Subject: leg braces with powered knees

Hello,

Our rehabilitation clinic treats people with spinal cord injuries who can still swing their hips but cannot control their knees or ankles. We want a pair of leg braces with powered knees, and a backpack for the battery and electronics, so that they can practise walking indoors between bars or with a frame. Our own orthopaedic workshop will build about 20 pairs a year, each to one person's cast. It has no moulds or press tools and will not get any.

The first wearer weighs 65 kg, is 1.52 m tall and takes shoe size 36. The ankle axis is 76 mm above the floor, the knee 345 mm above that and the hip another 370 mm. The leg is 96 mm wide at the knee, 120 mm at the upper thigh and 80 mm above the ankle. Lower leg and foot weigh about 4 kg.

Each knee must bear 60 N m and bend at least 95 degrees for sitting. When the wearer starts a step, it should bend 60 degrees and straighten again, reaching 120 degrees a second. With the weight on the ball of the foot the ankle must bear 84 N m. It needs at least 15 degrees toes up and 8 down, and the toes must not hang in the swing.

To pass chair arms, nothing at the knee may stand more than 140 mm outward from the middle of the leg. So that the legs pass each other, nothing at or below the knee may stand more than 75 mm inward. The bag may be 200 mm deep. Everything together should stay under 9 kg and run for 2 hours on a charge.

The wearer needs a stop within reach, and a bent knee must then give way slowly, not drop. The physiotherapist wants to adjust the step while the wearer walks.

Please keep materials and bought parts under 8,000 euros a pair.

Regards,
Head of the orthopaedic workshop

**Design reasoning**

**1. What the legs ask of the joints**

- Knee, holding: 60 N m.
- Knee, swinging: lower leg and foot are 4 kg, and I allow 2 kg for brace and boot. At 60 degrees that takes 6 × 9.81 × 0.25 × sin 60 = 12.7 N m. Reaching 120 degrees a second in 0.2 s adds roughly 14 N m, with the rotor's inertia included.
- Ankle: 84 N m is 700 N on the ball of the foot, 120 mm ahead of the pivot. Each side takes 42 N m.

**2. One drive a leg, at the outer knee**

A powered ankle would need 84 N m, more than the knee drive can push, and two more drives would strain the 8,000 euros. The ankle is therefore sprung. A second drive at the inner knee has only 75 − 51 = 24 mm of room outside the hinge's inner face. A plain hinge goes there.

The wearer swings the hips, so I leave out a hip frame. Only cables join braces and backpack. Battery, drivers and computer ride in the bag, where they do not have to be swung.

The knee axis lies 20 mm behind the line from hip to ankle. Body weight then pushes a straight knee straighter, with about 700 × 0.02 = 14 N m.

**3. A drive that fits beside a chair arm**

From the bracket's inner face, 51 mm from the middle of the leg, the limit leaves 89 mm. Motor and encoder take 38 mm. A multi-stage planetary head would have to share the remaining 51 mm with a separate knee bearing, and it has backlash. A motor lying along the thigh would need a bevel stage, with more backlash.

I choose a short size 20 strain wave gear, 160 to 1. It is 90 mm across and 19 mm thick, and its crossed roller bearing is also the knee's pivot. A flat 70 W motor sits on the same axis. The stack ends at 51 + 31 + 27 + 11 = 120 mm.

| | Needed | Given |
|---|---|---|
| Lasting | 12.7 N m | 0.128 × 160 × 0.7 = 14.3 N m |
| Peak, driving | about 27 N m | 0.369 × 160 × 0.7 = 41 N m |
| Peak, holding | 60 N m | 0.369 × 160 = 59 N m, plus the gear's friction |
| Speed, at lasting torque | 120 deg/s | 167 on 22.2 V, about 150 on a nearly empty pack |

**4. Brackets round the gear**

The thigh bracket is a Z: a tab for the upright, a shelf over the gear, and a plate that carries the motor. The shelf is 32 by 6 mm and is twisted by the full knee torque: 60,000 / (0.29 × 32 × 6²) = 180 MPa in shear. That calls for 7075-T6 aluminium. The seats for gear ring and motor are bored in one set-up, because they centre the cam.

A horn on the shank bracket meets the shelf 2 degrees past straight. A step ends short of it, and the knee touches it only slowly, to find zero or to rest there when braked. A printed guard covers the horn's way on the leg's side.

**5. Getting the inner side's load to the drive**

The inner hinge carries no drive torque, so the three bands behind each leg take that side's share across. They are 5052 aluminium, 4 mm thick. At 3 mm I estimate up to 160 MPa at 60 N m, against a yield of 193, and that margin is too small under a standing person. At 4 mm it is 160 × (3/4)² = 90 MPa at the same load, which still needs a test.

The uprights are 20 by 5 mm 7075 bar. Next to the drive the outer ones carry the full knee torque: 60,000 / (5 × 20² / 6) = 180 MPa, and about 195 at the screw holes in the milled end, against a yield of about 500. Half the ankle's moment, 42 N m, returns with each step and gives 126 MPa; 7075 bears about 160 in fatigue. The uprights bend 10 mm outward at the thigh and 12 mm inward at the shank to follow the leg.

**6. An ankle that lifts the toes**

A spring on each side presses a ball onto the stirrup behind the pivot. With the foot level each gives about 112 N on a 7.5 mm lever, so the pair gives 1.7 N m. Foot and boot hang with about 1.8 × 9.81 × 0.05 = 0.9 N m. An M10 screw sets the preload.

Shoulders end the travel at 20 degrees up and 10 down. On the toes-up one, 42 N m at 12.85 mm puts 3.3 kN on a 9 mm bronze sleeve in a 6 mm stirrup: 61 MPa, where drawn phosphor bronze yields above 200. Joint and stirrup are 420 stainless for that reason.

The stirrup's thickness comes from its edge under the foot. At 5 mm that would bear an estimated 470 MPa; at 6 mm it is 470 × (5/6)² = 326 MPa. The ankle slots are 6.3 mm wide to take it.

**7. Stopping without a holding brake**

A brake at each knee would add mass, width and cost. A relay instead disconnects the driver and puts 0.33 ohms across it, so the motor brakes itself. The stop button on the shoulder strap, a driver fault or a hung computer each drop the relay. The drivers' logic stays powered, so the knees keep their zero.

An inertial sensor on each shank detects the start of a step. A wireless adapter lets the physiotherapist change the gait with the case shut.

**8. Made singly, to a cast**

- Brackets, hinge parts and ankle joints: milled. Fork and ankle slots are sawn, so they run straight through.
- Hub, sleeves and bushes: turned.
- Uprights: bar, bent and drilled in a jig. Bends, lengths and rivet holes follow the wearer.
- Bands and stirrups: laser-cut and formed, at one thickness each.
- Case, lid, battery cover, stop pod, clamps, guards and sensor mounts: PA12 printed from powder, with no mould to pay for.
- Linings, straps and pads: cut flat.
- Power board and interface board: FR4, etched and soldered.
- Bought: gears, motors, drivers, computer, battery, boots, bag, buttons and connectors.

**9. Leads that survive sitting down**

Motor, encoder and sensor leads climb the outer thigh under ties and part at plugs by the top band. Slack for sitting hangs behind the hips. A clamp on the case lid grips all six leads, so a snag does not pull on the plugs inside the bag.

**Assembly**

1. Screw the gear to the shank bracket over its O-ring.
2. Screw the motor to the thigh bracket. Push the cam hub home on the motor's bearing, which sets its depth, and tighten the set screws.
3. Join the two halves with eleven M3 screws.
4. Fit the outer uprights, bands and hook straps, and rivet them. Add the inner hinge with its uprights and the closing straps, and rivet that side.
5. Build the ankle joints onto the bare stirrup, then rivet it under the boot and glue on heel and half sole.
6. Screw the ankle stems to the uprights. With both pivots in line, ream and dowel the laps.
7. Add the sensor, linings, guard, knee pad and ties.
8. Strap the battery to the case's lid, close the case and screw the cover over the battery. Put the case into the bag, plug in the leads from outside and clamp them.

For service, unplug the motor and encoder leads, cut the ties on the thigh and take the pad straps off the brackets. The four screws in the outer uprights then free the drive toward the leg, and the same eleven screws release the motor with its bracket. The spring adjusters stay within reach of a key.

**Check against the brief**

| Target | Verdict |
|---|---|
| Wearer's leg sizes | Met: 98 mm clear at the knee, 120 at the upper thigh, 84 above the ankle |
| Knee bears 60 N m | To be tested: motor and gear reach it only briefly, and the 90 MPa in the bands is an estimate |
| Knee bends 95 degrees | Met: 110 |
| 60-degree step at 120 deg/s | Not shown yet: the peak takes 27 / (160 × 0.7) = 0.24 N m, at which the motor turns slower than the 150 above. Read that speed off its maker's curve; if it falls short, the step must accelerate more gently |
| Step starts with the wearer | To be tested |
| Ankle bears 84 N m | To be tested: pivot and uprights hold by calculation; the stirrup's edge, at an estimated 326 MPa, needs a fatigue test, because a crack would make the wearer fall |
| Ankle travel 15 up, 8 down | Met: 20 and 10 |
| Toes lifted | Met by calculation: 1.7 against 0.9 N m |
| 140 mm outward at the knee | Met: 120 |
| 75 mm inward | Met: 64, at the calf rivets |
| Bag 200 mm deep | Met: about 163 |
| Under 9 kg | To be tested: an estimated 7.4 to 8.3 kg, to which the knee's covers will add, so weigh the first pair |
| 2 hours | To be tested: 22.2 × 4.5 / 40 = 2.5 h at an estimated mean of 40 W |
| Stop within reach | Met: on the shoulder strap |
| Bent knee gives way slowly | To be tested: about 60 deg/s under 43 N m, estimated |
| Adjusting while walking | To be tested: the wireless link allows it, but its software is not part of this design and has to be written first |
| No moulds or press tools | Met: made pieces are milled, turned, cut, bent, printed or etched |
| 8,000 euros | Not costed; served by two drives, the sprung ankles, the plain inner hinges and printed housings. Gears, motors and drivers must be priced before release |

Braking slows a fall but does not prevent it, so the wearer keeps to bars or a frame. Whether the knee sinks slowly enough for that is open; if not, the 0.33 ohms must come down.

A trade-off I accept: the laps are reamed in pairs, so a stem and its upright must be replaced together.

What cannot stay: the knee stop is open from outside and the drive has no cover, so it can crush a finger. Safe fingers at the knee are a need that I have missed. A printed cover must close off the horn's way and the gear's rim on that side, and come off for service.

A plain cover on the thigh bracket does not do it. The horn's tip stands 50 degrees above level when the knee is straight, and 60 below when it is fully bent. At that radius, 59 mm, the straight shank's tab begins 55 degrees below level. With 25 mm left for a finger in front of the tab, the cover ends 31 degrees below. Past 81 degrees of bend the horn then comes out of it, and nips at its edge as the wearer rises from a chair. To be worked out are that lower end, or a shorter way for the horn, and room for the knee pad's wings.

The inner hinge needs a cover too, within the 75 − 63 = 12 mm left there: its lining shields only the leg's side of the gap where the tongue closes into the fork.

The model that follows does not have these covers yet. To be done next:

1. Work out the covers that shut off the knee stop and the inner hinge, and check them over the knee's whole travel.
2. Load a knee to 60 N m, then press the stop with it bent under 43 N m and time its sinking.
3. Run the stirrup's fatigue test.

All three hold up the release.

design.py (build123d, millimetres) builds the pieces and their assembly, and ends with product, the parts list, where each made piece names the folder of its shop programs. Its other words: bodies: what moves as one, the first standing still; joins: how the copies of a body hold; cables: drawn only; order: each copy with the way it comes from, and how far; show: about six seconds of the product at work; stands: false if it is held, hung or bolted down; mounted: what a wall, door or bench holds; part_of: the larger machine; yearly: how many are made in a year; spec: the ratings, loads, sizes and flows of such a product; tolerances: datums, sizes and fits that matter, by piece. Part 1 of 4:

FILE: design.py
"""A pair of knee-ankle-foot braces with powered knees, and the backpack that holds their electrics.

The wearer walks toward -x. Side -1 is the left leg, +1 the right one. Pieces that lie against the side of a leg are drawn flat:
Y up the leg, Z away from it, and X forward where their hand is +1.
"""
import math
from functools import cache
from itertools import accumulate

from build123d import *


LEFT, RIGHT = SIDES = (-1, 1)
SIDE_NAME = {LEFT: "left", RIGHT: "right"}
LOW = (Align.CENTER, Align.CENTER, Align.MIN)
HIGH = (Align.CENTER, Align.CENTER, Align.MAX)

# ---- Leg and stance
ANKLE_HEIGHT = 76
SHANK_LENGTH = 345
THIGH_LENGTH = 370  # to the wearer's own hip
OFFSET = 20  # the knee axis lies behind the uprights
KNEE_HALF = 51  # from the middle of the knee to either knee joint
KNEE_BEND, KNEE_PAST = 110, 2  # its stop lies so far past straight, where the drive does not go in a step
HIP_BACK, HIP_FORWARD = 20, 90  # the wearer's own, from a stride to sitting
TOES_DOWN, TOES_UP = 10, 20
ANKLE_MOMENT = 84  # N m on the toes-up stop: wearer and braces, 700 N, on the ball of the foot; on the heel's edge they put 35 on the other stop
TOE_OUT = 8
FOOT_AT = {LEFT: (-4, -115), RIGHT: (318, 115)}
LEAN = {LEFT: 4, RIGHT: -19}  # the top of the leg toward the back

# ---- Fasteners
M3_CLEAR, M4_CLEAR = 3.4, 4.5
M3_SINK, M4_SINK = 6.72, 8.96  # ISO 10642 heads
RIVET_D, RIVET_HOLE, RIVET_HEAD, RIVET_HEAD_T = 4, 4.2, 8, 0.8
RIVET_TAIL, CLOSING_HEAD, CLOSING_HEAD_T = 6, 9.5, 1  # 1.5 diameters stand out, and are spread flat on the hidden side
INSERT_HOLE, INSERT_L = 4, 5
TAPPING_PILOT = 2.3
LEAD_IN = 0.4

# ---- Uprights, and the channels that they sit in
BAR_W, BAR_T = 20, 5
BAR_RADIUS = 30
TAB_T, TAB_W, TAB_END = 10, 28, 89
TENON_W, TENON_RUN_OUT = 19.6, 5  # the bar's end is milled to fit
CHANNEL_W, CHANNEL_FROM, CHANNEL_FLOOR = TENON_W + 0.08, 58, TAB_T - BAR_T
RELIEF_W, RELIEF_PAST = 5.4, 3.2
CHANNEL_SCREWS = (67, 79)
BAR_HALF = KNEE_HALF + CHANNEL_FLOOR  # to the inner face of an upright at the knee
THIGH_FLARE, THIGH_FLARE_FROM, THIGH_FLARE_ANGLE = 10, 151, 20
SHANK_TAPER, SHANK_TAPER_FROM, SHANK_TAPER_ANGLE = 12, 143, 25
TOP_HALF, LAP_HALF = BAR_HALF + THIGH_FLARE, BAR_HALF - SHANK_TAPER
LAP_SCREWS = (195, 210, 225)  # below the knee
LAP_FROM, LAP_TO = 183, 237
LAP_DOWELS, DOWEL_D, DOWEL_L = (187.5, 232.5), 3, 8  # they take the lap's bending moment
DOWEL_TIGHT = 0.02  # pilot holes in the stem guide the drill into the upright, and both are reamed as one

# ---- Bands, linings, straps and knee pad; heights from the knee axis, depths from the uprights
BAND_W, RIVET_PITCH = 42, 26
THIGH_BAND_T, CALF_BAND_T = 4, 4  # all three bands carry the inner side's share of the knee's torque across to the drive
THIGH_BAND_AT, THIGH_BAND_DEPTH = 119, 72
CALF_BAND_AT, CALF_BAND_DEPTH = -117, 66
TOP_BAND_DEPTH = 94
TOP_OUTER_AT, TOP_REAR_AT, TOP_INNER_AT = 247, 204, 216
LINING_T, LINING_PROUD = 2, 2.5
STRAP_T, STRAP_W, STRAP_END = 2, 46, 24
THIGH_STRAP_DEPTH, CALF_STRAP_DEPTH, CALF_STRAP_WRAP = 68, 63, 14
STRAP_PAD_T, STRAP_PAD_W, STRAP_PAD_DROP, STRAP_PAD_SHORT = 3, 52, 5, 22
HOOK_W, HOOK_SHORT = 44, 15  # the hook strap under each strap, and the degrees by which it ends short
PAD_T, PAD_FRONT, PAD_RADIUS, PAD_OPENING = 2, 83, 33, 42
PAD_TOP, PAD_BOTTOM, PAD_WAIST, PAD_NOTCH_ANGLE = 74, -84, 40, 33
PAD_SLIT = (52, 1)
FORK_LINING_FROM = -18  # it hangs over the place where the tongue closes into the fork
PAD_STRAP_W, PAD_STRAP_T, PAD_STRAP_AT = 16, 1.5, (62, -72)
PAD_STRAP_TAIL, PAD_STRAP_LIFT = 46, (8, 25.5)  # past the pad's corner; the two bends that take one tail over the other
BUCKLE_SIZE, BUCKLE_BAR, BUCKLE_ANGLE = (15, 22, 3), 2, 74
PATCH_SIZE, PATCH_T, PATCH_ANGLE = (14, 18), 1, 62
TIE_W, TIE_T, BUNDLE_H = 2.5, 1, 7.4
TIES_AT = {"drive": 93, "thigh": (147, 201), "shank": -92.5, "lap": -202.5}

# ---- Strain wave gear, size 20, hat type; heights from the inner face of the shank bracket
RATIO, PEAK_TORQUE = 160, 60
GEAR_D, GEAR_SEAT, GEAR_FACE = 90, 5, 24
RACE_PCD, RACE_HOLE, RACE_TOP, GEAR_SCREWS = 84, 3.5, 21, 12
RING_D, RING_PCD, RING_FROM = 69, 61, 17.5
FLANGE_TOP, FLANGE_BORE = 7.5, 72
SLEEVE_BORE, SLEEVE_WALL, TOOTH_D = 49.2, 0.4, 51
ROLLER_PCD, ROLLER_D, ROLLER_AT, ROLLERS = 70, 4.5, 12.8, 44
CAM_D, CAM_BORE, CAM_PCD, CAM_TOP = 39, 20, 26, 23.5
CAM_BALL, CAM_BALLS = 4, 23
SEAL_CORD, SEAL_GROOVE, RING_SEAL_BORE, FLANGE_SEAL_BORE, MOTOR_SEAL_BORE = 1, (1.4, 0.8), 53.5, 74, 30
RETAINER_ANGLES = (15, 195)
HUB_BOSS_D, HUB_BOSS_L, HUB_FLANGE_D, HUB_FLANGE_T, HUB_PILOT_L = 12, 6, 32, 3, 5
HUB_SET_AT, HUB_SET_ANGLES = 3.5, (45, 135)
HUB_NECK_D, HUB_NOSE_D, HUB_NOSE_L, HUB_LEAD_IN = 10, 5.6, 2, 0.3

# ---- Knee brackets
PLATE_R, PLATE_UNDER, PLATE_TOP = 36, 26, 31
SHELF_FROM, SHELF_TO, SHELF_W, SHELF_FILLET, SHELF_ROOT, NECK_FILLET = 46, 52, 32, 2, 3, 10
PILOT_DEPTH, CAM_ROOM_D = 1.5, 52
COUNTERBORE_D, COUNTERBORE_DEPTH = 6, 3
RING_ANGLES = [a for a in range(0, 360, 360 // GEAR_SCREWS) if a != 90]  # the motor's board covers the top place
HORN_FOOT, HORN_TOP = ((8, 43), (43.5, 11)), (22, 38)  # its top meets the thigh bracket
TAB_RISE_R, RISE_FILLET, FLARE_FILLET, HORN_FILLET, HORN_ROOT, NOTCH_R = 50, 4, 18, 2.5, 8, 3
GUARD_R, GUARD_TO, GUARD_GAP, GUARD_TOP = (36, 62), -65, 0.5, 72  # on the leg's side it covers the whole way of the horn
SPIGOT_H, SPIGOT_PLAY, CENTRING_PLAY = 1, 0.04, 0.01  # the last is for the seats that centre the cam in the rigid ring

# ---- Flat motor and encoder; heights from the motor's mounting face
MOTOR_D, MOTOR_L, MOTOR_FLANGE_T, MOTOR_BOARD_T = 43, 27, 5, 1.2
MOTOR_PILOT_D, MOTOR_PILOT_L, MOTOR_PCD, MOTOR_ANGLES = 16, 1.5, 22, (90, 210, 330)
SHAFT_D, SHAFT_OUT, SHAFT_FLAT = 4, 22, 0.4
MOTOR_BEARING_D, MOTOR_BEARING_W, MOTOR_BEARING_AT, MOTOR_TUBE_D = 9, 4, (0, 17), 12
STATOR_D, STATOR_FROM, STATOR_T, STATOR_TEETH = 34, 10, 9, 12
MAGNET_T, MAGNETS, AIR_GAP, BELL_D = 1.5, 16, 0.4, 41
MOTOR_TAB_W, MOTOR_TAB_TO, SOCKET_AT = 22, 42, 34
SOCKET_SIZE = (18, 9.6, 12.8)  # Mini-Fit, 2 x 4 ways at 4.2
CAP_D, CAP_L, CAP_OUTLET_ANGLE = 31, 11, 45

# ---- Inner knee hinge and pivots
BLADE_T, SLOT_W, PIVOT_D, BUSH_D = 3, 3.3, 6, 8
FORK_R, FORK_ROUND_FROM, FORK_FLOOR, FORK_NECK, FORK_FILLET = 14, 125, 15, 26, 8
TONGUE_R, TONGUE_STEP, TONGUE_NECK = 12, 20, 32
SLEEVE_PLAY, BUSH_TIGHT, PIVOT_GRIP = 0.06, 0.035, TAB_T  # pressing closes the bush's bore by 0.03
PIVOT_NIP = 0.1  # the knee pivot's screw nips the cheeks by that much and then seats on its sleeve
SLEEVE_L = PIVOT_GRIP - PIVOT_NIP
PIVOT_HEAD_D, PIVOT_HEAD_T, PIVOT_SLOT = 10, 2, (1.5, 1)
BUSH_L = BLADE_T - 0.2  # sunk under both faces of the blade

# ---- Ankle joint; heights from its pivot
ANKLE_T, ANKLE_R, STEM_T, STEM_FROM, ANKLE_FILLET = 13, 16, 4, 58, 5
ANKLE_HALF = LAP_HALF + BAR_T + STEM_T / 2
ANKLE_SLOT, ANKLE_FLOOR, FLOOR_TILT = 6.3, 13, 20  # the stirrup's shoulders meet the slot's floor, which rises to the front for a longer arm
ANKLE_PIVOT_D, ANKLE_SCREW_D, ANKLE_HEAD_D, ANKLE_FLATS = 9, 6, 13, 11
ANKLE_GRIP = 11  # between the recesses
ANKLE_FLOAT = 0.1  # the screw seats on the sleeve so far clear of the cheek, and cannot pinch the stirrup
ANKLE_SLEEVE_L = ANKLE_GRIP + ANKLE_FLOAT
BARREL_ANGLE, BARREL_W, BARREL_END, BARREL_ARM = 24, 13, 56, 8.5  # its line passes behind the pivot
BARREL_BORE, BARREL_BOTTOM, ADJUSTER_D, ADJUSTER_L, ADJUSTER_THREAD_L = 8.5, 6, 10, 10, 12.5  # the thread ends before the spring can go solid
BALL_D, BALL_SEAT, SEAT_FROM, SEAT_ROOT, SEAT_SQUARE = 8, 7.5, 1.5, 5, 5  # the seat lies square to the barrel with the toes so far down
SPRING_D, SPRING_WIRE, SPRING_COILS, SPRING_FREE, SPRING_TOP = 8.2, 1.6, 14, 39, 46  # two lift the toes with 1.7 N m, or 2.4 with the adjusters fully in
ANKLE_RECESS, ANKLE_RECESS_R = (ANKLE_FLATS + 0.2, ANKLE_HEAD_D + 0.4), 3.2  # keys the sleeve's head
ANKLE_ROUND, BARREL_ROOT = 2, 3.2
SHOULDER_FRONT, SHOULDER_REAR = (10.5, 15.2), -9.3  # along the floor

# ---- Stirrup and boot; heights from the floor
STIRRUP_W, STIRRUP_T, STIRRUP_RADIUS, STIRRUP_HALF, STIRRUP_KNEE = 22, 6, 9, 43, 21
STIRRUP_FOOT_W, STIRRUP_TAPER_TO = 26, 58  # its arms widen down to so far under the pivot
HEEL_T, HEEL_FROM, SOLE_TOP, WELT = 6, -24, 16, 2.5
FOOTPLATE = (  # place, width and blend, from the ball of the foot to the heel; under ANKLE_MOMENT its edge bears 326 MPa
    (-120, 14, 0), (-37, 36, 60), (-STIRRUP_FOOT_W / 2, 50, 10), (STIRRUP_FOOT_W / 2, 20, 12), (34, 16, 0),
)
SOLE_RIVETS = (2, 14, 26)  # behind the part of the footplate that bends
HEEL_PLATE_L, HEEL_PLATE_W, HEEL_PLATE_T = 52, 38, 1.5
BOOT_WALL, TOE_DRIFT = 2.5, 7
BOOT_ROWS = (  # front x and z, rear x and z, half width at the front and at the rear, fullness
    (-182, SOLE_TOP, 50, SOLE_TOP, 49, 31, 2.7),
    (-184, 24, 52, 23, 50, 34, 2.7),
    (-179, 33, 53, 30, 47, 36, 2.6),
    (-163, 41, 53, 38, 42, 38, 2.5),
    (-139, 48, 53, 47, 37, 39, 2.4),
    (-114, 59, 52, 59, 33, 40, 2.3),
    (-89, 73, 50, 73, 30, 41, 2.3),
    (-66, 89, 47, 89, 30, 40, 2.3),
    (-50, 106, 46, 106, 32, 39, 2.3),
    (-44, 122, 48, 122, 35, 39, 2.3),
)
SOLE_TREAD = ((-195, 11), (-160, 2.5), (-120, 0), (-85, 2.5), (-55, HEEL_T))
EYELETS = ((-126, 53), (-112, 60), (-98, 68), (-84, 76), (-71, 85), (-59, 96), (-50, 107))
EYELET_HALF, EYELET_D, LACE_D, TOE_CAP_TO = 14, 6.5, 3, -136
BOOT_TONGUE, PULL_TAB = (30, 14), (12, 10)  # width, and height above the collar
COUNTER = ((-16, 0), (-6, 42), (20, 60), (70, 66), (70, 0))

# ---- Inertial sensor
SENSOR_AT, SENSOR_SIZE, SENSOR_HOLES = 84, (28, 41, 1.6), (22, 35)  # above the ankle pivot
MOUNT_W, MOUNT_L, MOUNT_T, MOUNT_SCREW_PITCH = 32, 45, 8, 20
MOUNT_CORNER = 4  # lets the key reach the spring's adjuster

# ---- Backpack; X runs up the bag from its bottom, Z away from the wearer's back
BAG_AT, BAG_LEAN, BAG_WALL = (119, 0, 975), 5, 1.5
BAG_ROWS = (  # height, half width, thickness of the back pad, depth of the shell
    (0, 92, 4, 74), (12, 112, 6, 99), (36, 128, 8, 118), (78, 138, 8, 138), (130, 141, 8, 150), (185, 141, 8, 153),
    (240, 140, 8, 151), (290, 137, 8, 139), (335, 128, 8, 118), (372, 108, 7, 86), (398, 70, 4, 45),
)
ZIP_AT, POCKET_AT, POCKET_SIZE = 58, 165, (210, 190)
ZIP_PULL_AT, ZIP_PULL = 130, (22, 8, 8)
SHOULDER_AT, SHOULDER_W, SHOULDER_T, WEBBING_W = 85, 50, 5, 25
CASE_AT = 195
BAG_PORT = (76, 20)

# ---- Case and boards; X across, Y up, Z from the case's underside
CASE_W, CASE_H, CASE_D, CASE_WALL, CASE_CORNER = 230, 240, 46, 2, 8
LID_SCREWS, LID_HOLE, POST_D = (216, 226), 4.1, 9
LID_PLAY, LID_RIB = 1, (3, 12)
DRIVER_SIZE, DRIVER_FOOT, DRIVER_HOLES, DRIVER_SEAT = (105, 83, 24), 62, (96, 52), 6
DRIVER_AT, WINDOW_PLAY = {LEFT: (-58, -75.5), RIGHT: (58, -75.5)}, 3.5  # against the bottom wall, so that the leads plug in from outside
PORT_HEIGHT, PLUG_IN, PLUG_OUT = 12, 8, 10
DRIVER_PORTS = {"motor": (-22, -1), "encoder": (4, -1), "power": (-30, 1), "bus in": (-8, 1), "bus out": (8, 1), "logic": (26, 1)}  # place and edge
MOTOR_PLUG, POWER_PLUG, ENCODER_PLUG, SIGNAL_PLUG, LOGIC_PLUG = (18, 9.6), (10, 9.6), (16, 7), (10, 7), (7, 7)  # Mini-Fit 8 and 2 ways, Micro-Fit 10, 6 and 4 ways
LATCH_W, LATCH_ROOM = 4, 5  # a window is that much higher on the latch's side
BOARD_T, BOARD_HOLE, BOARD_SEAT = 1.6, 3.2, 10
COMPUTER_SIZE, COMPUTER_AT, COMPUTER_SEAT, STANDOFF_L = (86.4, 54.6), (-64, 60), 9, 11
COMPUTER_HOLES = ((-28.6, -24.1), (-28.6, 24.1), (37.5, -21), (37.5, 21))  # holes and headers of a BeagleBone Black cape
HEADER_AT, HEADER_SIZE, JACK_AT, JACK_SIZE = (4.45, 24.13), (58.4, 5.1, 8.4), (-34.5, 2.5), (21, 16, 13.5)
USB_AT, USB_SIZE, USB_PLUG = (36, -6), (14, 14, 7), (12, 12, 4.5)  # the computer's host socket, and the shell of a USB Standard-A plug
ADAPTER_HEAD, USB_GRIP = (7, 15, 7), 0.04  # the socket's sprung fingers stand so much closer than the shell
INTERFACE_OUTLINE = (-34, 43.2, 29)  # left, right and half height
INTERFACE_SOCKETS = {"left sensor": (-12, -14), "right sensor": (4, -14), "bus": (21, -14), "supply": (27, 22), "relays": (6, 22), "buttons": (-12, 22)}
POWER_SIZE, POWER_AT = (98, 80), (37, 46)
POWER_SOCKETS = {"stop": (0, -14.5), "relays": (0, -28), "left": (-17.6, -33.5), "right": (12.4, -33.5)}
POWER_HOLES = [(x, y) for x in (-45, 0, 45) for y in (-36, 36)]
POWER_TERMINALS = {"battery": (-33, 1), "switch": (19, 1), "left": (-29.5, -1), "right": (34.5, -1), "regulator": (34, 1)}  # place and edge
TERMINAL_PITCH, TERMINAL_IN = 5.08, 7
REGULATOR_SIZE, REGULATOR_AT, REGULATOR_HOLES = (21, 43), (100, 56), ((-8, 15), (8, -15))
WALL_PORT_Z = DRIVER_SEAT + PORT_HEIGHT
GLAND_HOLE, GLAND_L = 12.4, 21
SENSOR_SOCKET_Z, STOP_SOCKET_AT = {LEFT: 14, RIGHT: 32}, -50
ROUND_HOLE, ROUND_TAIL, ROUND_FACE, ROUND_PLUG_IN, ROUND_PLUG_L = 10.2, 10, 8, 6.5, 43  # M8 connectors to IEC 61076-2-104
SWITCH_AT, SWITCH_CUT, SWITCH_GUARD = 51, (28.7, 22), (33, 27, 8)
INLET_AT, INLET_SIZE, INLET_SCREWS = 8, (16, 8.4), 26  # XT60 panel plug
BATTERY_SIZE, BATTERY_AT, BATTERY_STRAP_W = (140, 46, 44), 30, 20
COVER_WALL, COVER_PLAY, COVER_RIB, COVER_RIBS, COVER_END = 2.5, 0.5, 10, (-62, -46, -30, -14, 14, 30, 46, 62), 18
COVER_FLAT, COVER_ROOM, COVER_EAR, COVER_SCREWS = 156, 4, 10, (190, 77)
CLAMP_SIZE, CLAMP_AT, CLAMP_SCREWS, CLAMP_SQUEEZE = (84, 12, 8), -111, (-37, 0, 37), 0.5
LID_TOP, LID_BOSS = CASE_D + CASE_WALL, 7
BAG_PORT_AT = LID_TOP + CLAMP_SIZE[2]
POD_SIZE, POD_WALL, POD_SCREWS, BUTTON_HOLE = (46, 80, 44), 2, (32, 66), 16.4
STOP_AT, PUSH_AT, PUSH_D, PUSH_HOLE, PUSH_TABS = 10, ((-10, -17), (10, -17)), 12, 12.2, 5  # the stop, and below it start and mode
POD_OUTLET_Z, POD_SPACER_D = 13, 6.4

# ---- Harness; places on a leg are back from the knee axis, out from its middle, and up
HARNESS_AT = (42, 80, 252)
HARNESS_PLUGS = {  # size, and place out and up from there; the two small ones lie behind the motor's
    "motor": ((30, 20, 12), 13, 0), "encoder": ((30, 17, 8.5), 0, 5), "sensor": ((30, 8, 8.5), 0, -11),
}
HIP_LOOPS = {  # corners of the slack that hangs behind each hip, in the room: the two thick leads, and the thin one
    LEFT: (((205, -206, 688), (238, -204, 755), (212, -140, 866)), ((240, -178, 660), (300, -170, 660), (232, -130, 800))),
    RIGHT: (((266, 234, 704), (276, 250, 778), (236, 164, 878)), ((258, 214, 664), (304, 208, 674), (262, 160, 810))),
}
SPARE_LOOPS = {  # in the bag: the height of the lower turn, across and out where the lead rises, the height of the upper turn, and across where it is clamped
    "motor": (-166, 80, 70, -70, 28), "encoder": (-148, 54, 80, -50, 17), "sensor": (-178, 2.5, 82, -60, 8),
}
MOTOR_LEAD, ENCODER_LEAD, SENSOR_LEAD = 6, 4, 3.5
HIP_LEADS = {"motor": MOTOR_LEAD + 1, "encoder": ENCODER_LEAD + 1, "sensor": SENSOR_LEAD}  # from the thigh to the bag
HOOD_L = 7  # on each end of a plug at the thigh a hood grips the lead's jacket
STOP_LEAD = 4.5
BUS_LEAD, POWER_WIRE, LOGIC_WIRE = 3, 2.4, 1.6
CABLE_BEND = 3.5  # diameters


# ---------------------------------------------------------------- lines that strips and bars follow

class Course:
    """The middle line of a bent strip. A step is a straight length, or (radius, degrees to the left)."""

    def __init__(self, start, heading, *steps):
        self.start, self.heading, self.steps = Vector(start), heading, steps
        self.marks = [0, *accumulate(s[0] * math.radians(abs(s[1])) if isinstance(s, tuple) else s for s in steps)]
        self.length = self.marks[-1]

    def at(self, distance, left=0):
        """The point so far along and so far to the left, and the direction there. It runs on past both ends."""
        point, way = self.start, Vector(1, 0).rotate(Axis.Z, self.heading)
        for step, begin, end in zip(self.steps, self.marks, self.marks[1:]):
            run = (distance if end == self.length else min(distance, end)) - begin
            if isinstance(step, tuple):
                radius = math.copysign(*step)
                centre, turn = point + way.rotate(Axis.Z, 90) * radius, math.degrees(run / radius)
                point, way = centre + (point - centre).rotate(Axis.Z, turn), way.rotate(Axis.Z, turn)
            else:
                point += way * run
            if distance <= end:
                break
        return point + way.rotate(Axis.Z, 90) * left, way

    def section(self, thickness, begin=0, end=None):
        """The strip seen on edge."""
        end = self.length if end is None else end
        marks = [begin, *(m for m in self.marks if begin + 0.01 < m < end - 0.01), end]
        edges = [Edge.make_line(self.at(m, thickness / 2)[0], self.at(m, -thickness / 2)[0]) for m in (begin, end)]
        for left in (thickness / 2, -thickness / 2):
            for a, b in zip(marks, marks[1:]):
                p, q, r = (self.at(m, left)[0] for m in (a, (a + b) / 2, b))
                edges.append(Edge.make_line(p, r) if (q - (p + r) / 2).length < 1e-6 else Edge.make_three_point_arc(p, q, r))
        return Face(Wire(edges))

    def wall(self, distance, height=0):
        """The plane of an upright strip there: X along the line, Y up."""
        point, way = self.at(distance)
        return Plane(point + Vector(0, 0, height), x_dir=way, z_dir=way.rotate(Axis.Z, -90))

    def slant(self, heights, width, count=41):
        """The room between the edges of a strip whose middle passes through these (distance, height) pairs."""
        places = [-2 + (self.length + 4) * k / (count - 1) for k in range(count)]
        frames = [Plane(w.origin, x_dir=w.z_dir, z_dir=w.x_dir) for w in (self.wall(d, eased(heights, d)) for d in places)]
        return Solid.make_loft([Wire.make_rect(8, width, frame) for frame in frames])


def eased(pairs, x):
    """A smooth curve that is level at each pair."""
    for (x0, y0), (x1, y1) in zip(pairs, pairs[1:]):
        if x <= x1:
            return y0 + (y1 - y0) * (1 - math.cos(math.pi * max(x - x0, 0) / (x1 - x0))) / 2
    return pairs[-1][1]


def joggle(begin, bend_from, shift, angle, end, lift=0):
    """An upright's line: straight, two opposite bends that shift it sideways, straight. lift moves it toward the leg."""
    turn, way = math.radians(angle), math.copysign(1, shift)
    slope = (abs(shift) - 2 * BAR_RADIUS * (1 - math.cos(turn))) / math.sin(turn)
    rest = end - bend_from - 2 * BAR_RADIUS * math.sin(turn) - slope * math.cos(turn)
    bends = (BAR_RADIUS + way * lift, way * angle), slope, (BAR_RADIUS - way * lift, -way * angle)
    return Course((begin, BAR_T / 2 - lift), 0, bend_from - begin, *bends, rest)


def rear_course(half, depth, inward):
    """From the outer upright round the back of the leg to the inner one, so far inside the uprights."""
    flank = BAR_W / 2 + depth - half
    return Course((-BAR_W / 2, half - inward), 0, flank, (half - inward, -180), flank)


def front_course(half, depth, wrap=0):
    """From the outer upright round the front of the leg to the inner one. wrap bends the free end on round the band."""
    outer, inner = half + BAR_T + 1.5 * STRAP_T, half + BAR_T + STRAP_T / 2
    radius, end = depth - BAR_W / 2 - STRAP_T / 2, BAR_W / 2 + STRAP_END
    front = (radius, 90), outer + inner - 2 * radius, (radius, 90), end
    if not wrap:
        return Course((STRAP_END, outer), 180, end, *front)
    tip = Course((BAR_W / 2, outer), 0, (outer, -wrap), STRAP_END)
    return Course(tip.at(tip.length)[0], 180 - wrap, STRAP_END, (outer, wrap), BAR_W, *front)


def hook_course(course, half):
    """Under a strap: from the outer upright round the front of the leg. The strap closes on all of it."""
    (radius, _), flat = course.steps[-2], course.steps[-3]
    return Course((BAR_W / 2, half + BAR_T + STRAP_T / 2), 180, BAR_W, (radius - STRAP_T, 90), flat, (radius - STRAP_T, 90 - HOOK_SHORT))


def pad_course(course):
    """Inside the front of a strap and its hook strap."""
    lift = 1.5 * STRAP_T + STRAP_PAD_T / 2
    (radius, _), flat = course.steps[-2], course.steps[-3]
    begin, bend = course.marks[-5] + radius * math.radians(STRAP_PAD_SHORT), (radius - lift, 90 - STRAP_PAD_SHORT)
    return Course(course.at(begin, lift)[0], 180 + STRAP_PAD_SHORT, bend, flat, bend)


def polar(diameter, angles):
    return [Vector(diameter / 2, 0).rotate(Axis.Z, a) for a in angles]


def corners(pitch, at=(0, 0)):
    return [(at[0] + i * pitch[0] / 2, at[1] + j * pitch[1] / 2) for i in (-1, 1) for j in (-1, 1)]


def nearest(shapes, *points):
    return [shapes.sort_by_distance(point)[0] for point in points]


UNDER_BAR = (BAR_T + LINING_T) / 2
LINED_FROM = THIGH_BAND_AT + BAND_W / 2 + LINING_PROUD + 0.5
OUTER_THIGH = joggle(CHANNEL_FROM, THIGH_FLARE_FROM, THIGH_FLARE, THIGH_FLARE_ANGLE, TOP_OUTER_AT + BAND_W / 2 + 2)
INNER_THIGH = joggle(CHANNEL_FROM, THIGH_FLARE_FROM, THIGH_FLARE, THIGH_FLARE_ANGLE, TOP_INNER_AT + BAND_W / 2 + 2)
SHANK = joggle(CHANNEL_FROM, SHANK_TAPER_FROM, -SHANK_TAPER, SHANK_TAPER_ANGLE, LAP_TO)
OUTER_THIGH_LINING = joggle(LINED_FROM, THIGH_FLARE_FROM, THIGH_FLARE, THIGH_FLARE_ANGLE, TOP_OUTER_AT - BAND_W / 2 - 4, UNDER_BAR)
INNER_THIGH_LINING = joggle(LINED_FROM, THIGH_FLARE_FROM, THIGH_FLARE, THIGH_FLARE_ANGLE, TOP_INNER_AT - BAND_W / 2 - 3.5, UNDER_BAR)
SHANK_LINING = joggle(BAND_W / 2 - CALF_BAND_AT + 3, SHANK_TAPER_FROM, -SHANK_TAPER, SHANK_TAPER_ANGLE, LAP_TO, UNDER_BAR)
STEM_LINING_L = SHANK_LENGTH - LAP_TO - STEM_FROM - ANKLE_ROUND - 1
TOP_BAND, TOP_LINING = (rear_course(TOP_HALF, TOP_BAND_DEPTH, t) for t in (THIGH_BAND_T / 2, THIGH_BAND_T + LINING_T / 2))
THIGH_BAND, THIGH_BAND_LINING = (rear_course(BAR_HALF, THIGH_BAND_DEPTH, t) for t in (THIGH_BAND_T / 2, THIGH_BAND_T + LINING_T / 2))
CALF_BAND, CALF_BAND_LINING = (rear_course(BAR_HALF, CALF_BAND_DEPTH, t) for t in (CALF_BAND_T / 2, CALF_BAND_T + LINING_T / 2))
THIGH_STRAP, CALF_STRAP = front_course(TOP_HALF, THIGH_STRAP_DEPTH), front_course(BAR_HALF, CALF_STRAP_DEPTH, CALF_STRAP_WRAP)
THIGH_HOOK, CALF_HOOK = hook_course(THIGH_STRAP, TOP_HALF), hook_course(CALF_STRAP, BAR_HALF)
THIGH_STRAP_PAD, CALF_STRAP_PAD = pad_course(THIGH_STRAP), pad_course(CALF_STRAP)
TOP_DROP = TOP_INNER_AT - TOP_OUTER_AT
PAD_HALF = KNEE_HALF + TAB_T - PAD_T / 2
PAD_WING = PAD_FRONT - PAD_RADIUS - OFFSET - SHELF_W / 2 - 2
KNEE_PAD = Course((PAD_RADIUS + PAD_WING - PAD_FRONT, PAD_HALF), 180, PAD_WING, (PAD_RADIUS, 90), 2 * (PAD_HALF - PAD_RADIUS), (PAD_RADIUS, 90), PAD_WING)
PAD_STRAPS = {  # width of the tab that it goes round, what lines that tab, and whether its tail lies on top
    "Long pad strap": (SHELF_W, LINING_T, True), "Pad strap": (TAB_W, LINING_T, False), "Outer pad strap": (TAB_W, 0, True), "Inner pad strap": (TAB_W, 0, False),
}
BUCKLE = Location(KNEE_PAD.wall(PAD_WING + PAD_RADIUS * math.radians(BUCKLE_ANGLE))) * Pos(0, 0, PAD_T / 2)


def stirrup_course():
    """Down one arm, under the heel and up the other, seen from behind; heights from the ankle axis."""
    radius, under = STIRRUP_RADIUS + STIRRUP_T / 2, HEEL_T + STIRRUP_T / 2 - ANKLE_HEIGHT
    slope = Vector(ANKLE_HALF - STIRRUP_HALF, -STIRRUP_KNEE - under)
    splay = math.degrees(math.atan2(slope.X, slope.Y))
    upper, lower = (radius * math.tan(math.radians(a / 2)) for a in (splay, 90 - splay))
    arm = ANKLE_R + STIRRUP_KNEE - upper, (radius, splay), slope.length - upper - lower, (radius, 90 - splay)
    return Course((-ANKLE_HALF, ANKLE_R), -90, *arm, 2 * (STIRRUP_HALF - lower), *arm[::-1])


STIRRUP = stirrup_course()
BARREL = Plane(Vector(-BARREL_ARM, 0).rotate(Axis.Z, -BARREL_ANGLE), x_dir=(0, 0, 1), z_dir=Vector(0, 1).rotate(Axis.Z, -BARREL_ANGLE))


def stop_face(height, x):
    """A point of a face on the shank that lies level at that height when the knee is on its stop."""
    past = math.radians(KNEE_PAST)
    return x, (height - x * math.sin(past)) / math.cos(past)


HORN = (HORN_FOOT[0], *[stop_face(SHELF_FROM, x) for x in HORN_TOP], HORN_FOOT[1])


def ball_height(toes_up):
    """Where the ball's centre stands in the barrel at that ankle angle."""
    tilt = math.radians(toes_up + SEAT_SQUARE)
    return (BALL_SEAT + BALL_D / 2 - BARREL_ARM * math.sin(tilt)) / math.cos(tilt)


# ---------------------------------------------------------------- knee drive: the pieces that are made

def channel_outline(way):
    """The seat of an upright, above (1) or below (-1) the knee, with a relief for each corner of the bar."""
    length = TAB_END - CHANNEL_FROM + 4
    with BuildSketch() as seat:
        with Locations((OFFSET, way * (CHANNEL_FROM + length / 2))):
            Rectangle(CHANNEL_W, length)
        with Locations((OFFSET, way * CHANNEL_FROM)):
            with GridLocations(CHANNEL_W - RELIEF_W, 0, 2, 1):
                SlotOverall(2 * RELIEF_PAST, RELIEF_W, rotation=90)
    return seat.sketch


def lead_in(diameter, face, way, size=LEAD_IN):
    """The cone at the mouth of a bore, in a face that looks up (1) or down (-1)."""
    return turned((0, face), (diameter + 2 * size, face), (diameter, face - way * size), (0, face - way * size))


def channel(way):
    """What is cut from a tab for its upright: the seat with its edges broken, and the M4 holes."""
    with BuildPart() as cut:
        extrude(Plane.XY.offset(CHANNEL_FLOOR) * channel_outline(way), BAR_T)
        with BuildSketch(Plane.XZ.offset(-way * CHANNEL_FROM)):
            with Locations((OFFSET, TAB_T)):
                Trapezoid(CHANNEL_W + 2 * LEAD_IN, LEAD_IN, 45, rotation=180, align=(Align.CENTER, Align.MIN))
        extrude(amount=TAB_END - CHANNEL_FROM, dir=(0, way, 0))
        with Locations(*[(OFFSET, way * y) for y in CHANNEL_SCREWS]):
            Cylinder(2, CHANNEL_FLOOR, align=LOW)
    return cut.part


def thigh_bracket_plan():
    with BuildSketch() as plan:
        Circle(PLATE_R)
        with Locations((OFFSET, TAB_END / 2)):
            Rectangle(SHELF_W, TAB_END)
        fillet(nearest(plan.vertices(), (OFFSET - SHELF_W / 2, PLATE_R)), NECK_FILLET)
    return plan.sketch


@cache
def make_thigh_bracket(hand):
    with BuildPart() as bracket:
        with BuildSketch(Plane.YZ) as step:  # tab, shelf over the gear, and the plate that carries the motor
            Polygon((-PLATE_R - 1, PLATE_UNDER), (SHELF_FROM, PLATE_UNDER), (SHELF_FROM, 0), (TAB_END, 0), (TAB_END, TAB_T),
                    (SHELF_TO, TAB_T), (SHELF_TO, PLATE_TOP), (-PLATE_R - 1, PLATE_TOP), align=None)
            fillet(nearest(step.vertices(), (SHELF_TO, TAB_T), (SHELF_TO, PLATE_TOP)), SHELF_FILLET)
            fillet(nearest(step.vertices(), (SHELF_FROM, PLATE_UNDER)), SHELF_ROOT)
        extrude(amount=PLATE_R + 1, both=True)
        extrude(thigh_bracket_plan(), PLATE_TOP, mode=Mode.INTERSECT)
        with Locations((0, 0, GEAR_FACE - PILOT_DEPTH)):
            Cylinder(PLATE_R, PLATE_UNDER - GEAR_FACE + PILOT_DEPTH, align=LOW)
            Cylinder((RING_D + CENTRING_PLAY) / 2, PILOT_DEPTH, align=LOW, mode=Mode.SUBTRACT)  # centres on the gear's rigid ring
            Cylinder(CAM_ROOM_D / 2, PLATE_UNDER - GEAR_FACE + PILOT_DEPTH, align=LOW, mode=Mode.SUBTRACT)
            Hole(MOTOR_PILOT_D / 2)
        add([lead_in(RING_D + CENTRING_PLAY, GEAR_FACE - PILOT_DEPTH, -1), lead_in(MOTOR_PILOT_D, PLATE_TOP, 1)], mode=Mode.SUBTRACT)
        add(seal_groove(MOTOR_SEAL_BORE, PLATE_TOP, -1), mode=Mode.SUBTRACT)  # keeps in the grease that passes pilot and motor screws
        with Locations(Plane.XY.offset(PLATE_TOP)), Locations(*polar(RING_PCD, RING_ANGLES)):
            CounterBoreHole(M3_CLEAR / 2, COUNTERBORE_D / 2, COUNTERBORE_DEPTH, PLATE_TOP - GEAR_FACE)
        with Locations(*[Location(p + Vector(0, 0, PLATE_UNDER), (180, 0, 0)) for p in polar(MOTOR_PCD, MOTOR_ANGLES)]):
            CounterSinkHole(M3_CLEAR / 2, M3_SINK / 2, PLATE_TOP - PLATE_UNDER, 90)
        add(channel(1), mode=Mode.SUBTRACT)
        if hand < 0:
            mirror(about=Plane.YZ, mode=Mode.REPLACE)
    return bracket.part


def shank_bracket_plan():
    with BuildSketch() as plan:
        Circle(GEAR_D / 2)
        Polygon((0, 0), *HORN[::-1], align=None)
        with Locations((OFFSET, -TAB_END / 2)):
            Rectangle(TAB_W, TAB_END)
        edges = OFFSET - TAB_W / 2, OFFSET + TAB_W / 2
        fillet(nearest(plan.vertices(), *[(x, -math.sqrt(GEAR_D**2 / 4 - x**2)) for x in edges]), FLARE_FILLET)
        fillet(nearest(plan.vertices(), HORN[2]), HORN_FILLET)
        fillet(nearest(plan.vertices(), (HORN[0][0] + 3, GEAR_D / 2 - 1)), HORN_ROOT)
        with Locations(*polar(RACE_PCD, RETAINER_ANGLES)):  # notches for the heads of the gear's own retaining screws
            Circle(NOTCH_R, mode=Mode.SUBTRACT)
        for angle in RETAINER_ANGLES:
            with Locations(*polar(GEAR_D + 2, [angle])):
                Rectangle(GEAR_D + 2 - RACE_PCD, 2 * NOTCH_R, rotation=angle, mode=Mode.SUBTRACT)
    return plan.sketch


@cache
def make_shank_bracket(hand):
    with BuildPart() as bracket:
        extrude(shank_bracket_plan(), TAB_T)
        with BuildSketch(Plane.XZ) as room:  # only the tab keeps its full thickness, and rises to it in a blend
            with Locations((0, GEAR_SEAT)):
                Rectangle(TAB_RISE_R, TAB_T, align=(Align.MIN, Align.MIN))
            fillet(nearest(room.vertices(), (TAB_RISE_R, GEAR_SEAT)), RISE_FILLET)
        revolve(mode=Mode.SUBTRACT)
        with Locations((0, 0, GEAR_SEAT)):
            Box(2 * TAB_END, TAB_END, TAB_T, align=(Align.CENTER, Align.MIN, Align.MIN), mode=Mode.SUBTRACT)
        with Locations((0, 0, GEAR_SEAT)):
            Cylinder((FLANGE_BORE - SPIGOT_PLAY) / 2, SPIGOT_H, align=LOW)  # centres the flexspline's flange
        chamfer(bracket.edges().filter_by_position(Axis.Z, GEAR_SEAT + SPIGOT_H, GEAR_SEAT + SPIGOT_H), LEAD_IN)
        add(seal_groove(FLANGE_SEAL_BORE, GEAR_SEAT, -1), mode=Mode.SUBTRACT)  # inside the notches
        with PolarLocations(RACE_PCD / 2, GEAR_SCREWS):
            Hole(1.5)  # M3
        add(channel(-1), mode=Mode.SUBTRACT)
        if hand < 0:
            mirror(about=Plane.YZ, mode=Mode.REPLACE)
    return bracket.part


@cache
def make_knee_guard(hand):
    """Keeps skin and clothing out from between horn and shelf. Its pad lies on the thigh bracket's tab, and the rest stands clear of the shank bracket."""
    with BuildPart() as guard:
        with BuildSketch(Plane.XY.offset(-LINING_T)) as plan:
            add(Course(polar(sum(GUARD_R), [GUARD_TO])[0], GUARD_TO + 90, (sum(GUARD_R) / 2, 90 - GUARD_TO)).section(GUARD_R[1] - GUARD_R[0]))
            with Locations((OFFSET, SHELF_FROM)):
                Rectangle(SHELF_W, GUARD_TOP - SHELF_FROM, align=(Align.CENTER, Align.MIN))
            with Locations((OFFSET - SHELF_W / 2, 0)):
                Rectangle(TAB_END, TAB_END, align=(Align.MAX, Align.MIN), mode=Mode.SUBTRACT)
            fillet(plan.vertices().sort_by(Axis.Y)[:2], 8)
        extrude(amount=LINING_T - GUARD_GAP)
        with Locations((OFFSET, GUARD_TOP)):
            Box(SHELF_W, GUARD_TOP - SHELF_FROM - 1, LINING_T, align=(Align.CENTER, Align.MAX, Align.MAX))
        with Locations((OFFSET, CHANNEL_SCREWS[0])):
            Hole(M4_CLEAR / 2)  # room for the tip of the upright's screw
        if hand < 0:
            mirror(about=Plane.YZ, mode=Mode.REPLACE)
    return guard.part


@cache
def make_cam_hub():
    with BuildPart() as hub:
        Cylinder((CAM_BORE - CENTRING_PLAY) / 2, HUB_PILOT_L, align=LOW)
        Cylinder(HUB_FLANGE_D / 2, HUB_FLANGE_T, align=HIGH)
        Cylinder(HUB_BOSS_D / 2, HUB_FLANGE_T + HUB_BOSS_L, align=HIGH)
        chamfer([hub.edges().group_by(Axis.Z)[k][0] for k in (0, -1)], LEAD_IN)
        Cylinder(HUB_NECK_D / 2, HUB_REACH - HUB_NOSE_L, align=LOW)
        Cylinder(HUB_NOSE_D / 2, HUB_REACH, align=LOW)  # pushed home on the inner ring of the motor's bearing, it sets the cam's depth
        Hole(SHAFT_D / 2)
        add(lead_in(SHAFT_D, HUB_REACH, 1, HUB_LEAD_IN), mode=Mode.SUBTRACT)
        with PolarLocations(CAM_PCD / 2, 4):
            Hole(M3_CLEAR / 2)
        with Locations(*HUB_SET_SCREWS):
            Cylinder(1.5, HUB_BOSS_D, align=LOW, mode=Mode.SUBTRACT)  # M3
    return hub.part


HUB_REACH = PLATE_TOP + MOTOR_BEARING_AT[0] - RING_FROM
HUB_SET_SCREWS = [Pos(0, 0, -HUB_FLANGE_T - HUB_SET_AT) * Rot(0, 0, a) * Rot(0, 90, 0) for a in HUB_SET_ANGLES]


# ---------------------------------------------------------------- knee drive: gear, motor and encoder

def turned(*profile):
    """A ring from its (diameter, height) corners."""
    with BuildPart() as ring:
        with BuildSketch(Plane.XZ):
            Polygon(*[(d / 2, z) for d, z in profile], align=None)
        revolve()
    return ring.part


def tube(outside, bore, low, high):
    return turned((bore, low), (outside, low), (outside, high), (bore, high))


def seal_groove(bore, face, way):
    return tube(bore + SEAL_CORD + SEAL_GROOVE[0], bore + SEAL_CORD - SEAL_GROOVE[0], *sorted((face, face + way * SEAL_GROOVE[1])))


RACEWAY = ROLLER_D / math.sqrt(2) + 0.03
VEE = turned((ROLLER_PCD - 2 * RACEWAY, ROLLER_AT), (ROLLER_PCD, ROLLER_AT - RACEWAY), (ROLLER_PCD + 2 * RACEWAY, ROLLER_AT), (ROLLER_PCD, ROLLER_AT + RACEWAY))
LIP_SEAL_D, LIP_SEAL_FROM = 76, 18
CAM_MIDDLE, BALL_PCD = (RING_FROM + CAM_TOP) / 2, CAM_D + CAM_BALL - 1.2


@cache
def make_flexspline():
    outside, web = SLEEVE_BORE + 2 * SLEEVE_WALL, FLANGE_TOP - SLEEVE_WALL
    with BuildPart() as sleeve:
        add(turned((FLANGE_BORE, GEAR_SEAT), (GEAR_D, GEAR_SEAT), (GEAR_D, FLANGE_TOP), (outside, FLANGE_TOP), (outside, RING_FROM), (TOOTH_D, RING_FROM),
                   (TOOTH_D, CAM_TOP), (SLEEVE_BORE, CAM_TOP), (SLEEVE_BORE, web), (FLANGE_BORE, web)))
        with PolarLocations(RACE_PCD / 2, GEAR_SCREWS):
            Cylinder(RACE_HOLE / 2, GEAR_FACE, align=LOW, mode=Mode.SUBTRACT)
        with Locations(*[p + Vector(0, 0, GEAR_SEAT) for p in polar(RACE_PCD, RETAINER_ANGLES)]):
            Cylinder(2.75, 3, align=HIGH)  # heads of the retaining screws
    return sleeve.part


@cache
def make_outer_race():
    bore = ROLLER_PCD + 1
    with BuildPart() as race:
        add(turned((bore, FLANGE_TOP), (GEAR_D, FLANGE_TOP), (GEAR_D, RACE_TOP - 0.5), (GEAR_D - 1, RACE_TOP), (LIP_SEAL_D, RACE_TOP), (LIP_SEAL_D, LIP_SEAL_FROM), (bore, LIP_SEAL_FROM)))
        add(VEE, mode=Mode.SUBTRACT)
        with PolarLocations(RACE_PCD / 2, GEAR_SCREWS):
            Cylinder(RACE_HOLE / 2, GEAR_FACE, align=LOW, mode=Mode.SUBTRACT)
    return race.part


@cache
def make_inner_race():
    with BuildPart() as race:
        add(tube(RING_D, TOOTH_D + 2, FLANGE_TOP + 0.8, RING_FROM))
        add(VEE, mode=Mode.SUBTRACT)
    return race.part


@cache
def make_crossed_rollers():
    with BuildPart() as rollers:
        add(tube(ROLLER_PCD + 0.6, ROLLER_PCD - 0.6, ROLLER_AT - 0.5, ROLLER_AT + 0.5))  # cage
        with Locations(*[Rot(0, 0, 360 * k / ROLLERS) * Pos(ROLLER_PCD / 2, 0, ROLLER_AT) * Rot(0, 45 * (-1) ** k, 0) for k in range(ROLLERS)]):
            Cylinder(ROLLER_D / 2 - 0.02, ROLLER_D - 0.2)
    return rollers.part


@cache
def make_lip_seal():
    return turned((LIP_SEAL_D, LIP_SEAL_FROM), (LIP_SEAL_D, RACE_TOP), (RING_D + 1.6, RACE_TOP), (RING_D, RACE_TOP - 1.4), (RING_D, RACE_TOP - 2),
                  (RING_D + 2.4, RACE_TOP - 1), (LIP_SEAL_D - 2, RACE_TOP - 1), (LIP_SEAL_D - 2, LIP_SEAL_FROM))


@cache
def make_circular_spline():
    with BuildPart() as ring:
        add(turned((TOOTH_D + 0.1, RING_FROM), (RING_D, RING_FROM), (RING_D, GEAR_FACE - LEAD_IN), (RING_D - 2 * LEAD_IN, GEAR_FACE), (TOOTH_D + 0.1, GEAR_FACE)))
        add(seal_groove(RING_SEAL_BORE, GEAR_FACE, -1), mode=Mode.SUBTRACT)
        with PolarLocations(RING_PCD / 2, GEAR_SCREWS):
            Cylinder(1.5, GEAR_FACE, align=LOW, mode=Mode.SUBTRACT)  # M3
    return ring.part


@cache
def make_wave_generator():
    with BuildPart() as cam:  # drawn round: its ellipse is 0.3 off
        add(tube(CAM_D, CAM_BORE, RING_FROM, CAM_TOP))
        with Locations((0, 0, CAM_MIDDLE)):
            Torus(BALL_PCD / 2, CAM_BALL / 2, mode=Mode.SUBTRACT)
        with PolarLocations(CAM_PCD / 2, 4):
            Cylinder(1.5, GEAR_FACE, align=LOW, mode=Mode.SUBTRACT)  # M3
    return cam.part


@cache
def make_cam_bearing():
    with BuildPart() as bearing:
        add(tube(SLEEVE_BORE - 0.06, BALL_PCD + CAM_BALL - 0.6, RING_FROM, CAM_TOP))
        with Locations((0, 0, CAM_MIDDLE)), PolarLocations(BALL_PCD / 2, CAM_BALLS):
            Sphere(CAM_BALL / 2 - 0.01, rotation=(0, 0, 180))
    return bearing.part


MOTOR_BOARD_TOP = MOTOR_FLANGE_T + MOTOR_BOARD_T
STATOR_TO, TUBE_TO = STATOR_FROM + STATOR_T, MOTOR_BEARING_AT[1] + MOTOR_BEARING_W
MAGNET_D = STATOR_D + 2 * (AIR_GAP + MAGNET_T)

@cache
def make_motor_flange():
    with BuildPart() as flange:
        add(turned((SHAFT_D + 2, -MOTOR_PILOT_L), (MOTOR_PILOT_D - 0.8, -MOTOR_PILOT_L), (MOTOR_PILOT_D - CENTRING_PLAY, LEAD_IN - MOTOR_PILOT_L), (MOTOR_PILOT_D - CENTRING_PLAY, 0), (MOTOR_D, 0),
                   (MOTOR_D, MOTOR_FLANGE_T), (MOTOR_TUBE_D, MOTOR_FLANGE_T), (MOTOR_TUBE_D, TUBE_TO), (MOTOR_BEARING_D, TUBE_TO), (MOTOR_BEARING_D, MOTOR_BEARING_AT[1]),
                   (MOTOR_BEARING_D - 1.5, MOTOR_BEARING_AT[1]), (MOTOR_BEARING_D - 1.5, MOTOR_BEARING_W), (MOTOR_BEARING_D, MOTOR_BEARING_W), (MOTOR_BEARING_D, 0), (SHAFT_D + 2, 0)))
        with Locations(*polar(MOTOR_PCD, MOTOR_ANGLES)):
            Cylinder(1.5, MOTOR_FLANGE_T - 0.5, align=LOW, mode=Mode.SUBTRACT)  # M3
    return flange.part


@cache
def make_motor_bearing():
    with BuildPart() as bearing:
        add(tube(MOTOR_BEARING_D, SHAFT_D, 0, MOTOR_BEARING_W))
        for z in (0, MOTOR_BEARING_W - 0.3):  # shields
            add(tube(MOTOR_BEARING_D - 1.4, SHAFT_D + 1.4, z, z + 0.3), mode=Mode.SUBTRACT)
    return bearing.part


@cache
def make_motor_board():
    with BuildPart() as board:
        with BuildSketch(Plane.XY.offset(MOTOR_FLANGE_T)) as outline:
            Circle(MOTOR_D / 2)
            Rectangle(MOTOR_TAB_W, MOTOR_TAB_TO, align=(Align.CENTER, Align.MIN))
            fillet(outline.vertices().group_by(Axis.Y)[-1], 3)
            Circle(MOTOR_TUBE_D / 2, mode=Mode.SUBTRACT)
        extrude(amount=MOTOR_BOARD_T)
        with Locations((0, 0, MOTOR_BOARD_TOP)), PolarLocations(STATOR_D / 2 + 1, 3, 240, 90):
            Box(2, 3, 1, align=LOW)  # Hall sensors
    return board.part


@cache
def make_motor_socket():
    with BuildPart() as socket:
        Box(*SOCKET_SIZE, align=LOW)
        with Locations((0, 0, SOCKET_SIZE[2])):
            with GridLocations(4.2, 4.2, 4, 2):
                Box(3.6, 3.6, PLUG_IN, align=HIGH, mode=Mode.SUBTRACT)
        with Locations((0, -SOCKET_SIZE[1] / 2, SOCKET_SIZE[2] - 4)):
            Box(3.4, 2.4, 2)  # catch for the plug's latch
    return socket.part


@cache
def make_motor_plug():
    with BuildPart() as plug:
        Box(*SOCKET_SIZE[:2], PLUG_OUT, align=LOW)
        chamfer(plug.edges().group_by(Axis.Z)[-1], 1)
        with GridLocations(4.2, 4.2, 4, 2):
            Box(3.6, 3.6, PLUG_IN - 0.5, align=HIGH)
        with Locations((0, -SOCKET_SIZE[1] / 2, 3)):
            Box(4, 4.8, 2)
        with Locations((0, -SOCKET_SIZE[1] / 2 - 1.9, 3)):
            Box(4, 1, 10.5, align=HIGH)  # latch
        with BuildSketch(Plane.YZ):
            with Locations((-SOCKET_SIZE[1] / 2 - 1.5, -7.5)):
                Polygon((0, 0), (0.9, 2), (0.9, 2.4), (0, 2.4), align=None)  # its hook
        extrude(amount=2, both=True)
    return plug.part


@cache
def make_motor_stator():
    with BuildPart() as stator:
        with BuildSketch(Plane.XY.offset(STATOR_FROM)):
            Circle(STATOR_D / 2)
            Circle(STATOR_D / 2 - 1.2, mode=Mode.SUBTRACT)
            with PolarLocations(STATOR_D / 2, STATOR_TEETH, 180 / STATOR_TEETH):
                Rectangle(4, 1.6, mode=Mode.SUBTRACT)
            with PolarLocations(STATOR_D / 4, STATOR_TEETH):
                Rectangle(STATOR_D / 2 - 1, 2)
            Circle(MOTOR_TUBE_D / 2 + 2.5)
            Circle(MOTOR_TUBE_D / 2, mode=Mode.SUBTRACT)
        extrude(amount=STATOR_T)
    return stator.part


@cache
def make_motor_winding():
    inner, outer = MOTOR_TUBE_D / 2 + 3, STATOR_D / 2 - 1.8
    with BuildPart() as winding:
        with BuildSketch(Plane.XY.offset(STATOR_FROM - 2)):
            with PolarLocations(0, STATOR_TEETH):
                Polygon((inner, -2.1), (outer, -3.4), (outer, 3.4), (inner, 2.1), align=None)
        extrude(amount=STATOR_T + 4)
        add(tube(2 * inner + 3, 2 * inner - 1, MOTOR_BOARD_TOP, STATOR_FROM - 1))  # the coils' connections
        add(make_motor_stator(), mode=Mode.SUBTRACT)
    return winding.part


@cache
def make_motor_rotor():
    back = MOTOR_L - 2.5
    with BuildPart() as rotor:
        add(turned((0, -SHAFT_OUT), (SHAFT_D - 0.6, -SHAFT_OUT), (SHAFT_D - 0.01, 0.3 - SHAFT_OUT), (SHAFT_D - 0.01, TUBE_TO), (SHAFT_D + 1.2, TUBE_TO), (SHAFT_D + 1.2, back - 1.5),
                   (MAGNET_D, back - 1.5), (MAGNET_D, STATOR_FROM - 2), (BELL_D, STATOR_FROM - 2), (BELL_D, back), (SHAFT_D, back), (SHAFT_D, MOTOR_L + 7), (0, MOTOR_L + 7)))
        with Locations((0, 0, back)), PolarLocations(12, 6):
            Cylinder(3.5, 1.5, align=HIGH, mode=Mode.SUBTRACT)
        with Locations(Rot(0, 0, HUB_SET_ANGLES[0]) * Pos(SHAFT_D / 2, 0, -SHAFT_OUT)):
            Box(2 * SHAFT_FLAT, SHAFT_D, 5, align=LOW, mode=Mode.SUBTRACT)  # flat for the set screw
    return rotor.part


@cache
def make_motor_magnets():
    with BuildPart() as magnets:
        add(tube(MAGNET_D, MAGNET_D - 2 * MAGNET_T, STATOR_FROM - 1.5, STATOR_TO + 1))
        with PolarLocations(MAGNET_D / 2 - MAGNET_T, MAGNETS):
            Box(2 * MAGNET_T - 1, 0.8, MOTOR_L, align=LOW, mode=Mode.SUBTRACT)
    return magnets.part


@cache
def make_motor_can():
    return turned((MOTOR_D - 1, MOTOR_BOARD_TOP), (MOTOR_D, MOTOR_BOARD_TOP), (MOTOR_D, MOTOR_L - 0.8), (MOTOR_D - 1.6, MOTOR_L), (8, MOTOR_L), (8, MOTOR_L - 1), (MOTOR_D - 1, MOTOR_L - 1))


@cache
def make_encoder_cap():
    with BuildPart() as cap:
        Cylinder(CAP_D / 2, CAP_L, align=LOW)
        fillet(cap.edges().group_by(Axis.Z)[-1], 1.5)
        with Locations((0, CAP_D / 2 - 1, CAP_L / 2)):
            Box(8, 5, 6)  # cable outlet
        Cylinder(CAP_D / 2 - 1.2, CAP_L - 1.2, align=LOW, mode=Mode.SUBTRACT)
    return cap.part


@cache
def make_encoder_board():
    with BuildPart() as board:
        add(tube(CAP_D - 2.4, 10, 0, BOARD_T))
        with Locations((0, 10, BOARD_T)):
            Box(6, 4, 1.8, align=LOW)  # reflective read head
    return board.part


@cache
def make_encoder_disc():
    return turned((SHAFT_D, 1), (8, 1), (8, 4.4), (25, 4.4), (25, 5), (8, 5), (8, 6.5), (SHAFT_D, 6.5))


# ---------------------------------------------------------------- inner knee hinge and ankle joints

def slot_mouth(radius, width, begin):
    """The lead-in on both cheeks of a fork, over half a turn from that angle."""
    with BuildPart() as mouth:
        with BuildSketch(Plane.XZ.rotated((0, 0, begin))):
            Polygon(*[(radius + out, way * (width / 2 + LEAD_IN + out)) for out, way in ((-LEAD_IN, -1), (LEAD_IN, -1), (LEAD_IN, 1), (-LEAD_IN, 1))], align=None)
        revolve(revolution_arc=180)
    return mouth.part


def knee_fork_plan():
    rear, front = OFFSET - TAB_W / 2, OFFSET + TAB_W / 2
    with BuildSketch() as plan:
        Circle(FORK_R)
        Polygon(polar(2 * FORK_R, [FORK_ROUND_FROM + 180])[0], (front, FORK_FLOOR - 10), (front, TAB_END), (rear, TAB_END), (rear, FORK_NECK), polar(2 * FORK_R, [FORK_ROUND_FROM])[0], align=None)
        fillet(nearest(plan.vertices(), (rear, FORK_NECK), (front, FORK_FLOOR - 10)), FORK_FILLET)
    return plan.sketch


@cache
def make_knee_fork(hand):
    with BuildPart() as fork:
        extrude(knee_fork_plan(), TAB_T)
        with Locations((0, FORK_FLOOR, TAB_T / 2)):
            Box(TAB_END, TAB_END, SLOT_W, align=(Align.CENTER, Align.MAX, Align.CENTER), mode=Mode.SUBTRACT)
        add(Pos(0, 0, TAB_T / 2) * slot_mouth(FORK_R, SLOT_W, FORK_ROUND_FROM), mode=Mode.SUBTRACT)
        Hole(PIVOT_D / 2)
        add(lead_in(PIVOT_D, TAB_T, 1), mode=Mode.SUBTRACT)
        add(channel(1), mode=Mode.SUBTRACT)
        if hand < 0:
            mirror(about=Plane.YZ, mode=Mode.REPLACE)
    return fork.part


def knee_tongue_plan():
    rear, front = OFFSET - TAB_W / 2, OFFSET + TAB_W / 2
    with BuildSketch() as plan:
        Circle(TONGUE_R)
        Polygon(polar(2 * TONGUE_R, [215])[0], (rear, -TONGUE_NECK), (rear, -TAB_END), (front, -TAB_END), stop_face(FORK_FLOOR, front),
                stop_face(FORK_FLOOR, FORK_R), polar(2 * TONGUE_R, [100])[0], align=None)  # the shoulder meets the fork as the horn meets its bracket
        fillet(nearest(plan.vertices(), (rear, -TONGUE_NECK)), FORK_FILLET)
    return plan.sketch


@cache
def make_knee_tongue(hand):
    with BuildPart() as tongue:
        extrude(knee_tongue_plan(), TAB_T)
        with Locations(*[(0, -TONGUE_STEP, z) for z in (0, TAB_T)]):
            Box(TAB_END, TAB_END, TAB_T - BLADE_T, align=(Align.CENTER, Align.MIN, Align.CENTER), mode=Mode.SUBTRACT)
        Hole(BUSH_D / 2)
        add(lead_in(BUSH_D, (TAB_T + BLADE_T) / 2, 1), mode=Mode.SUBTRACT)
        add(channel(-1), mode=Mode.SUBTRACT)
        if hand < 0:
            mirror(about=Plane.YZ, mode=Mode.REPLACE)
    return tongue.part
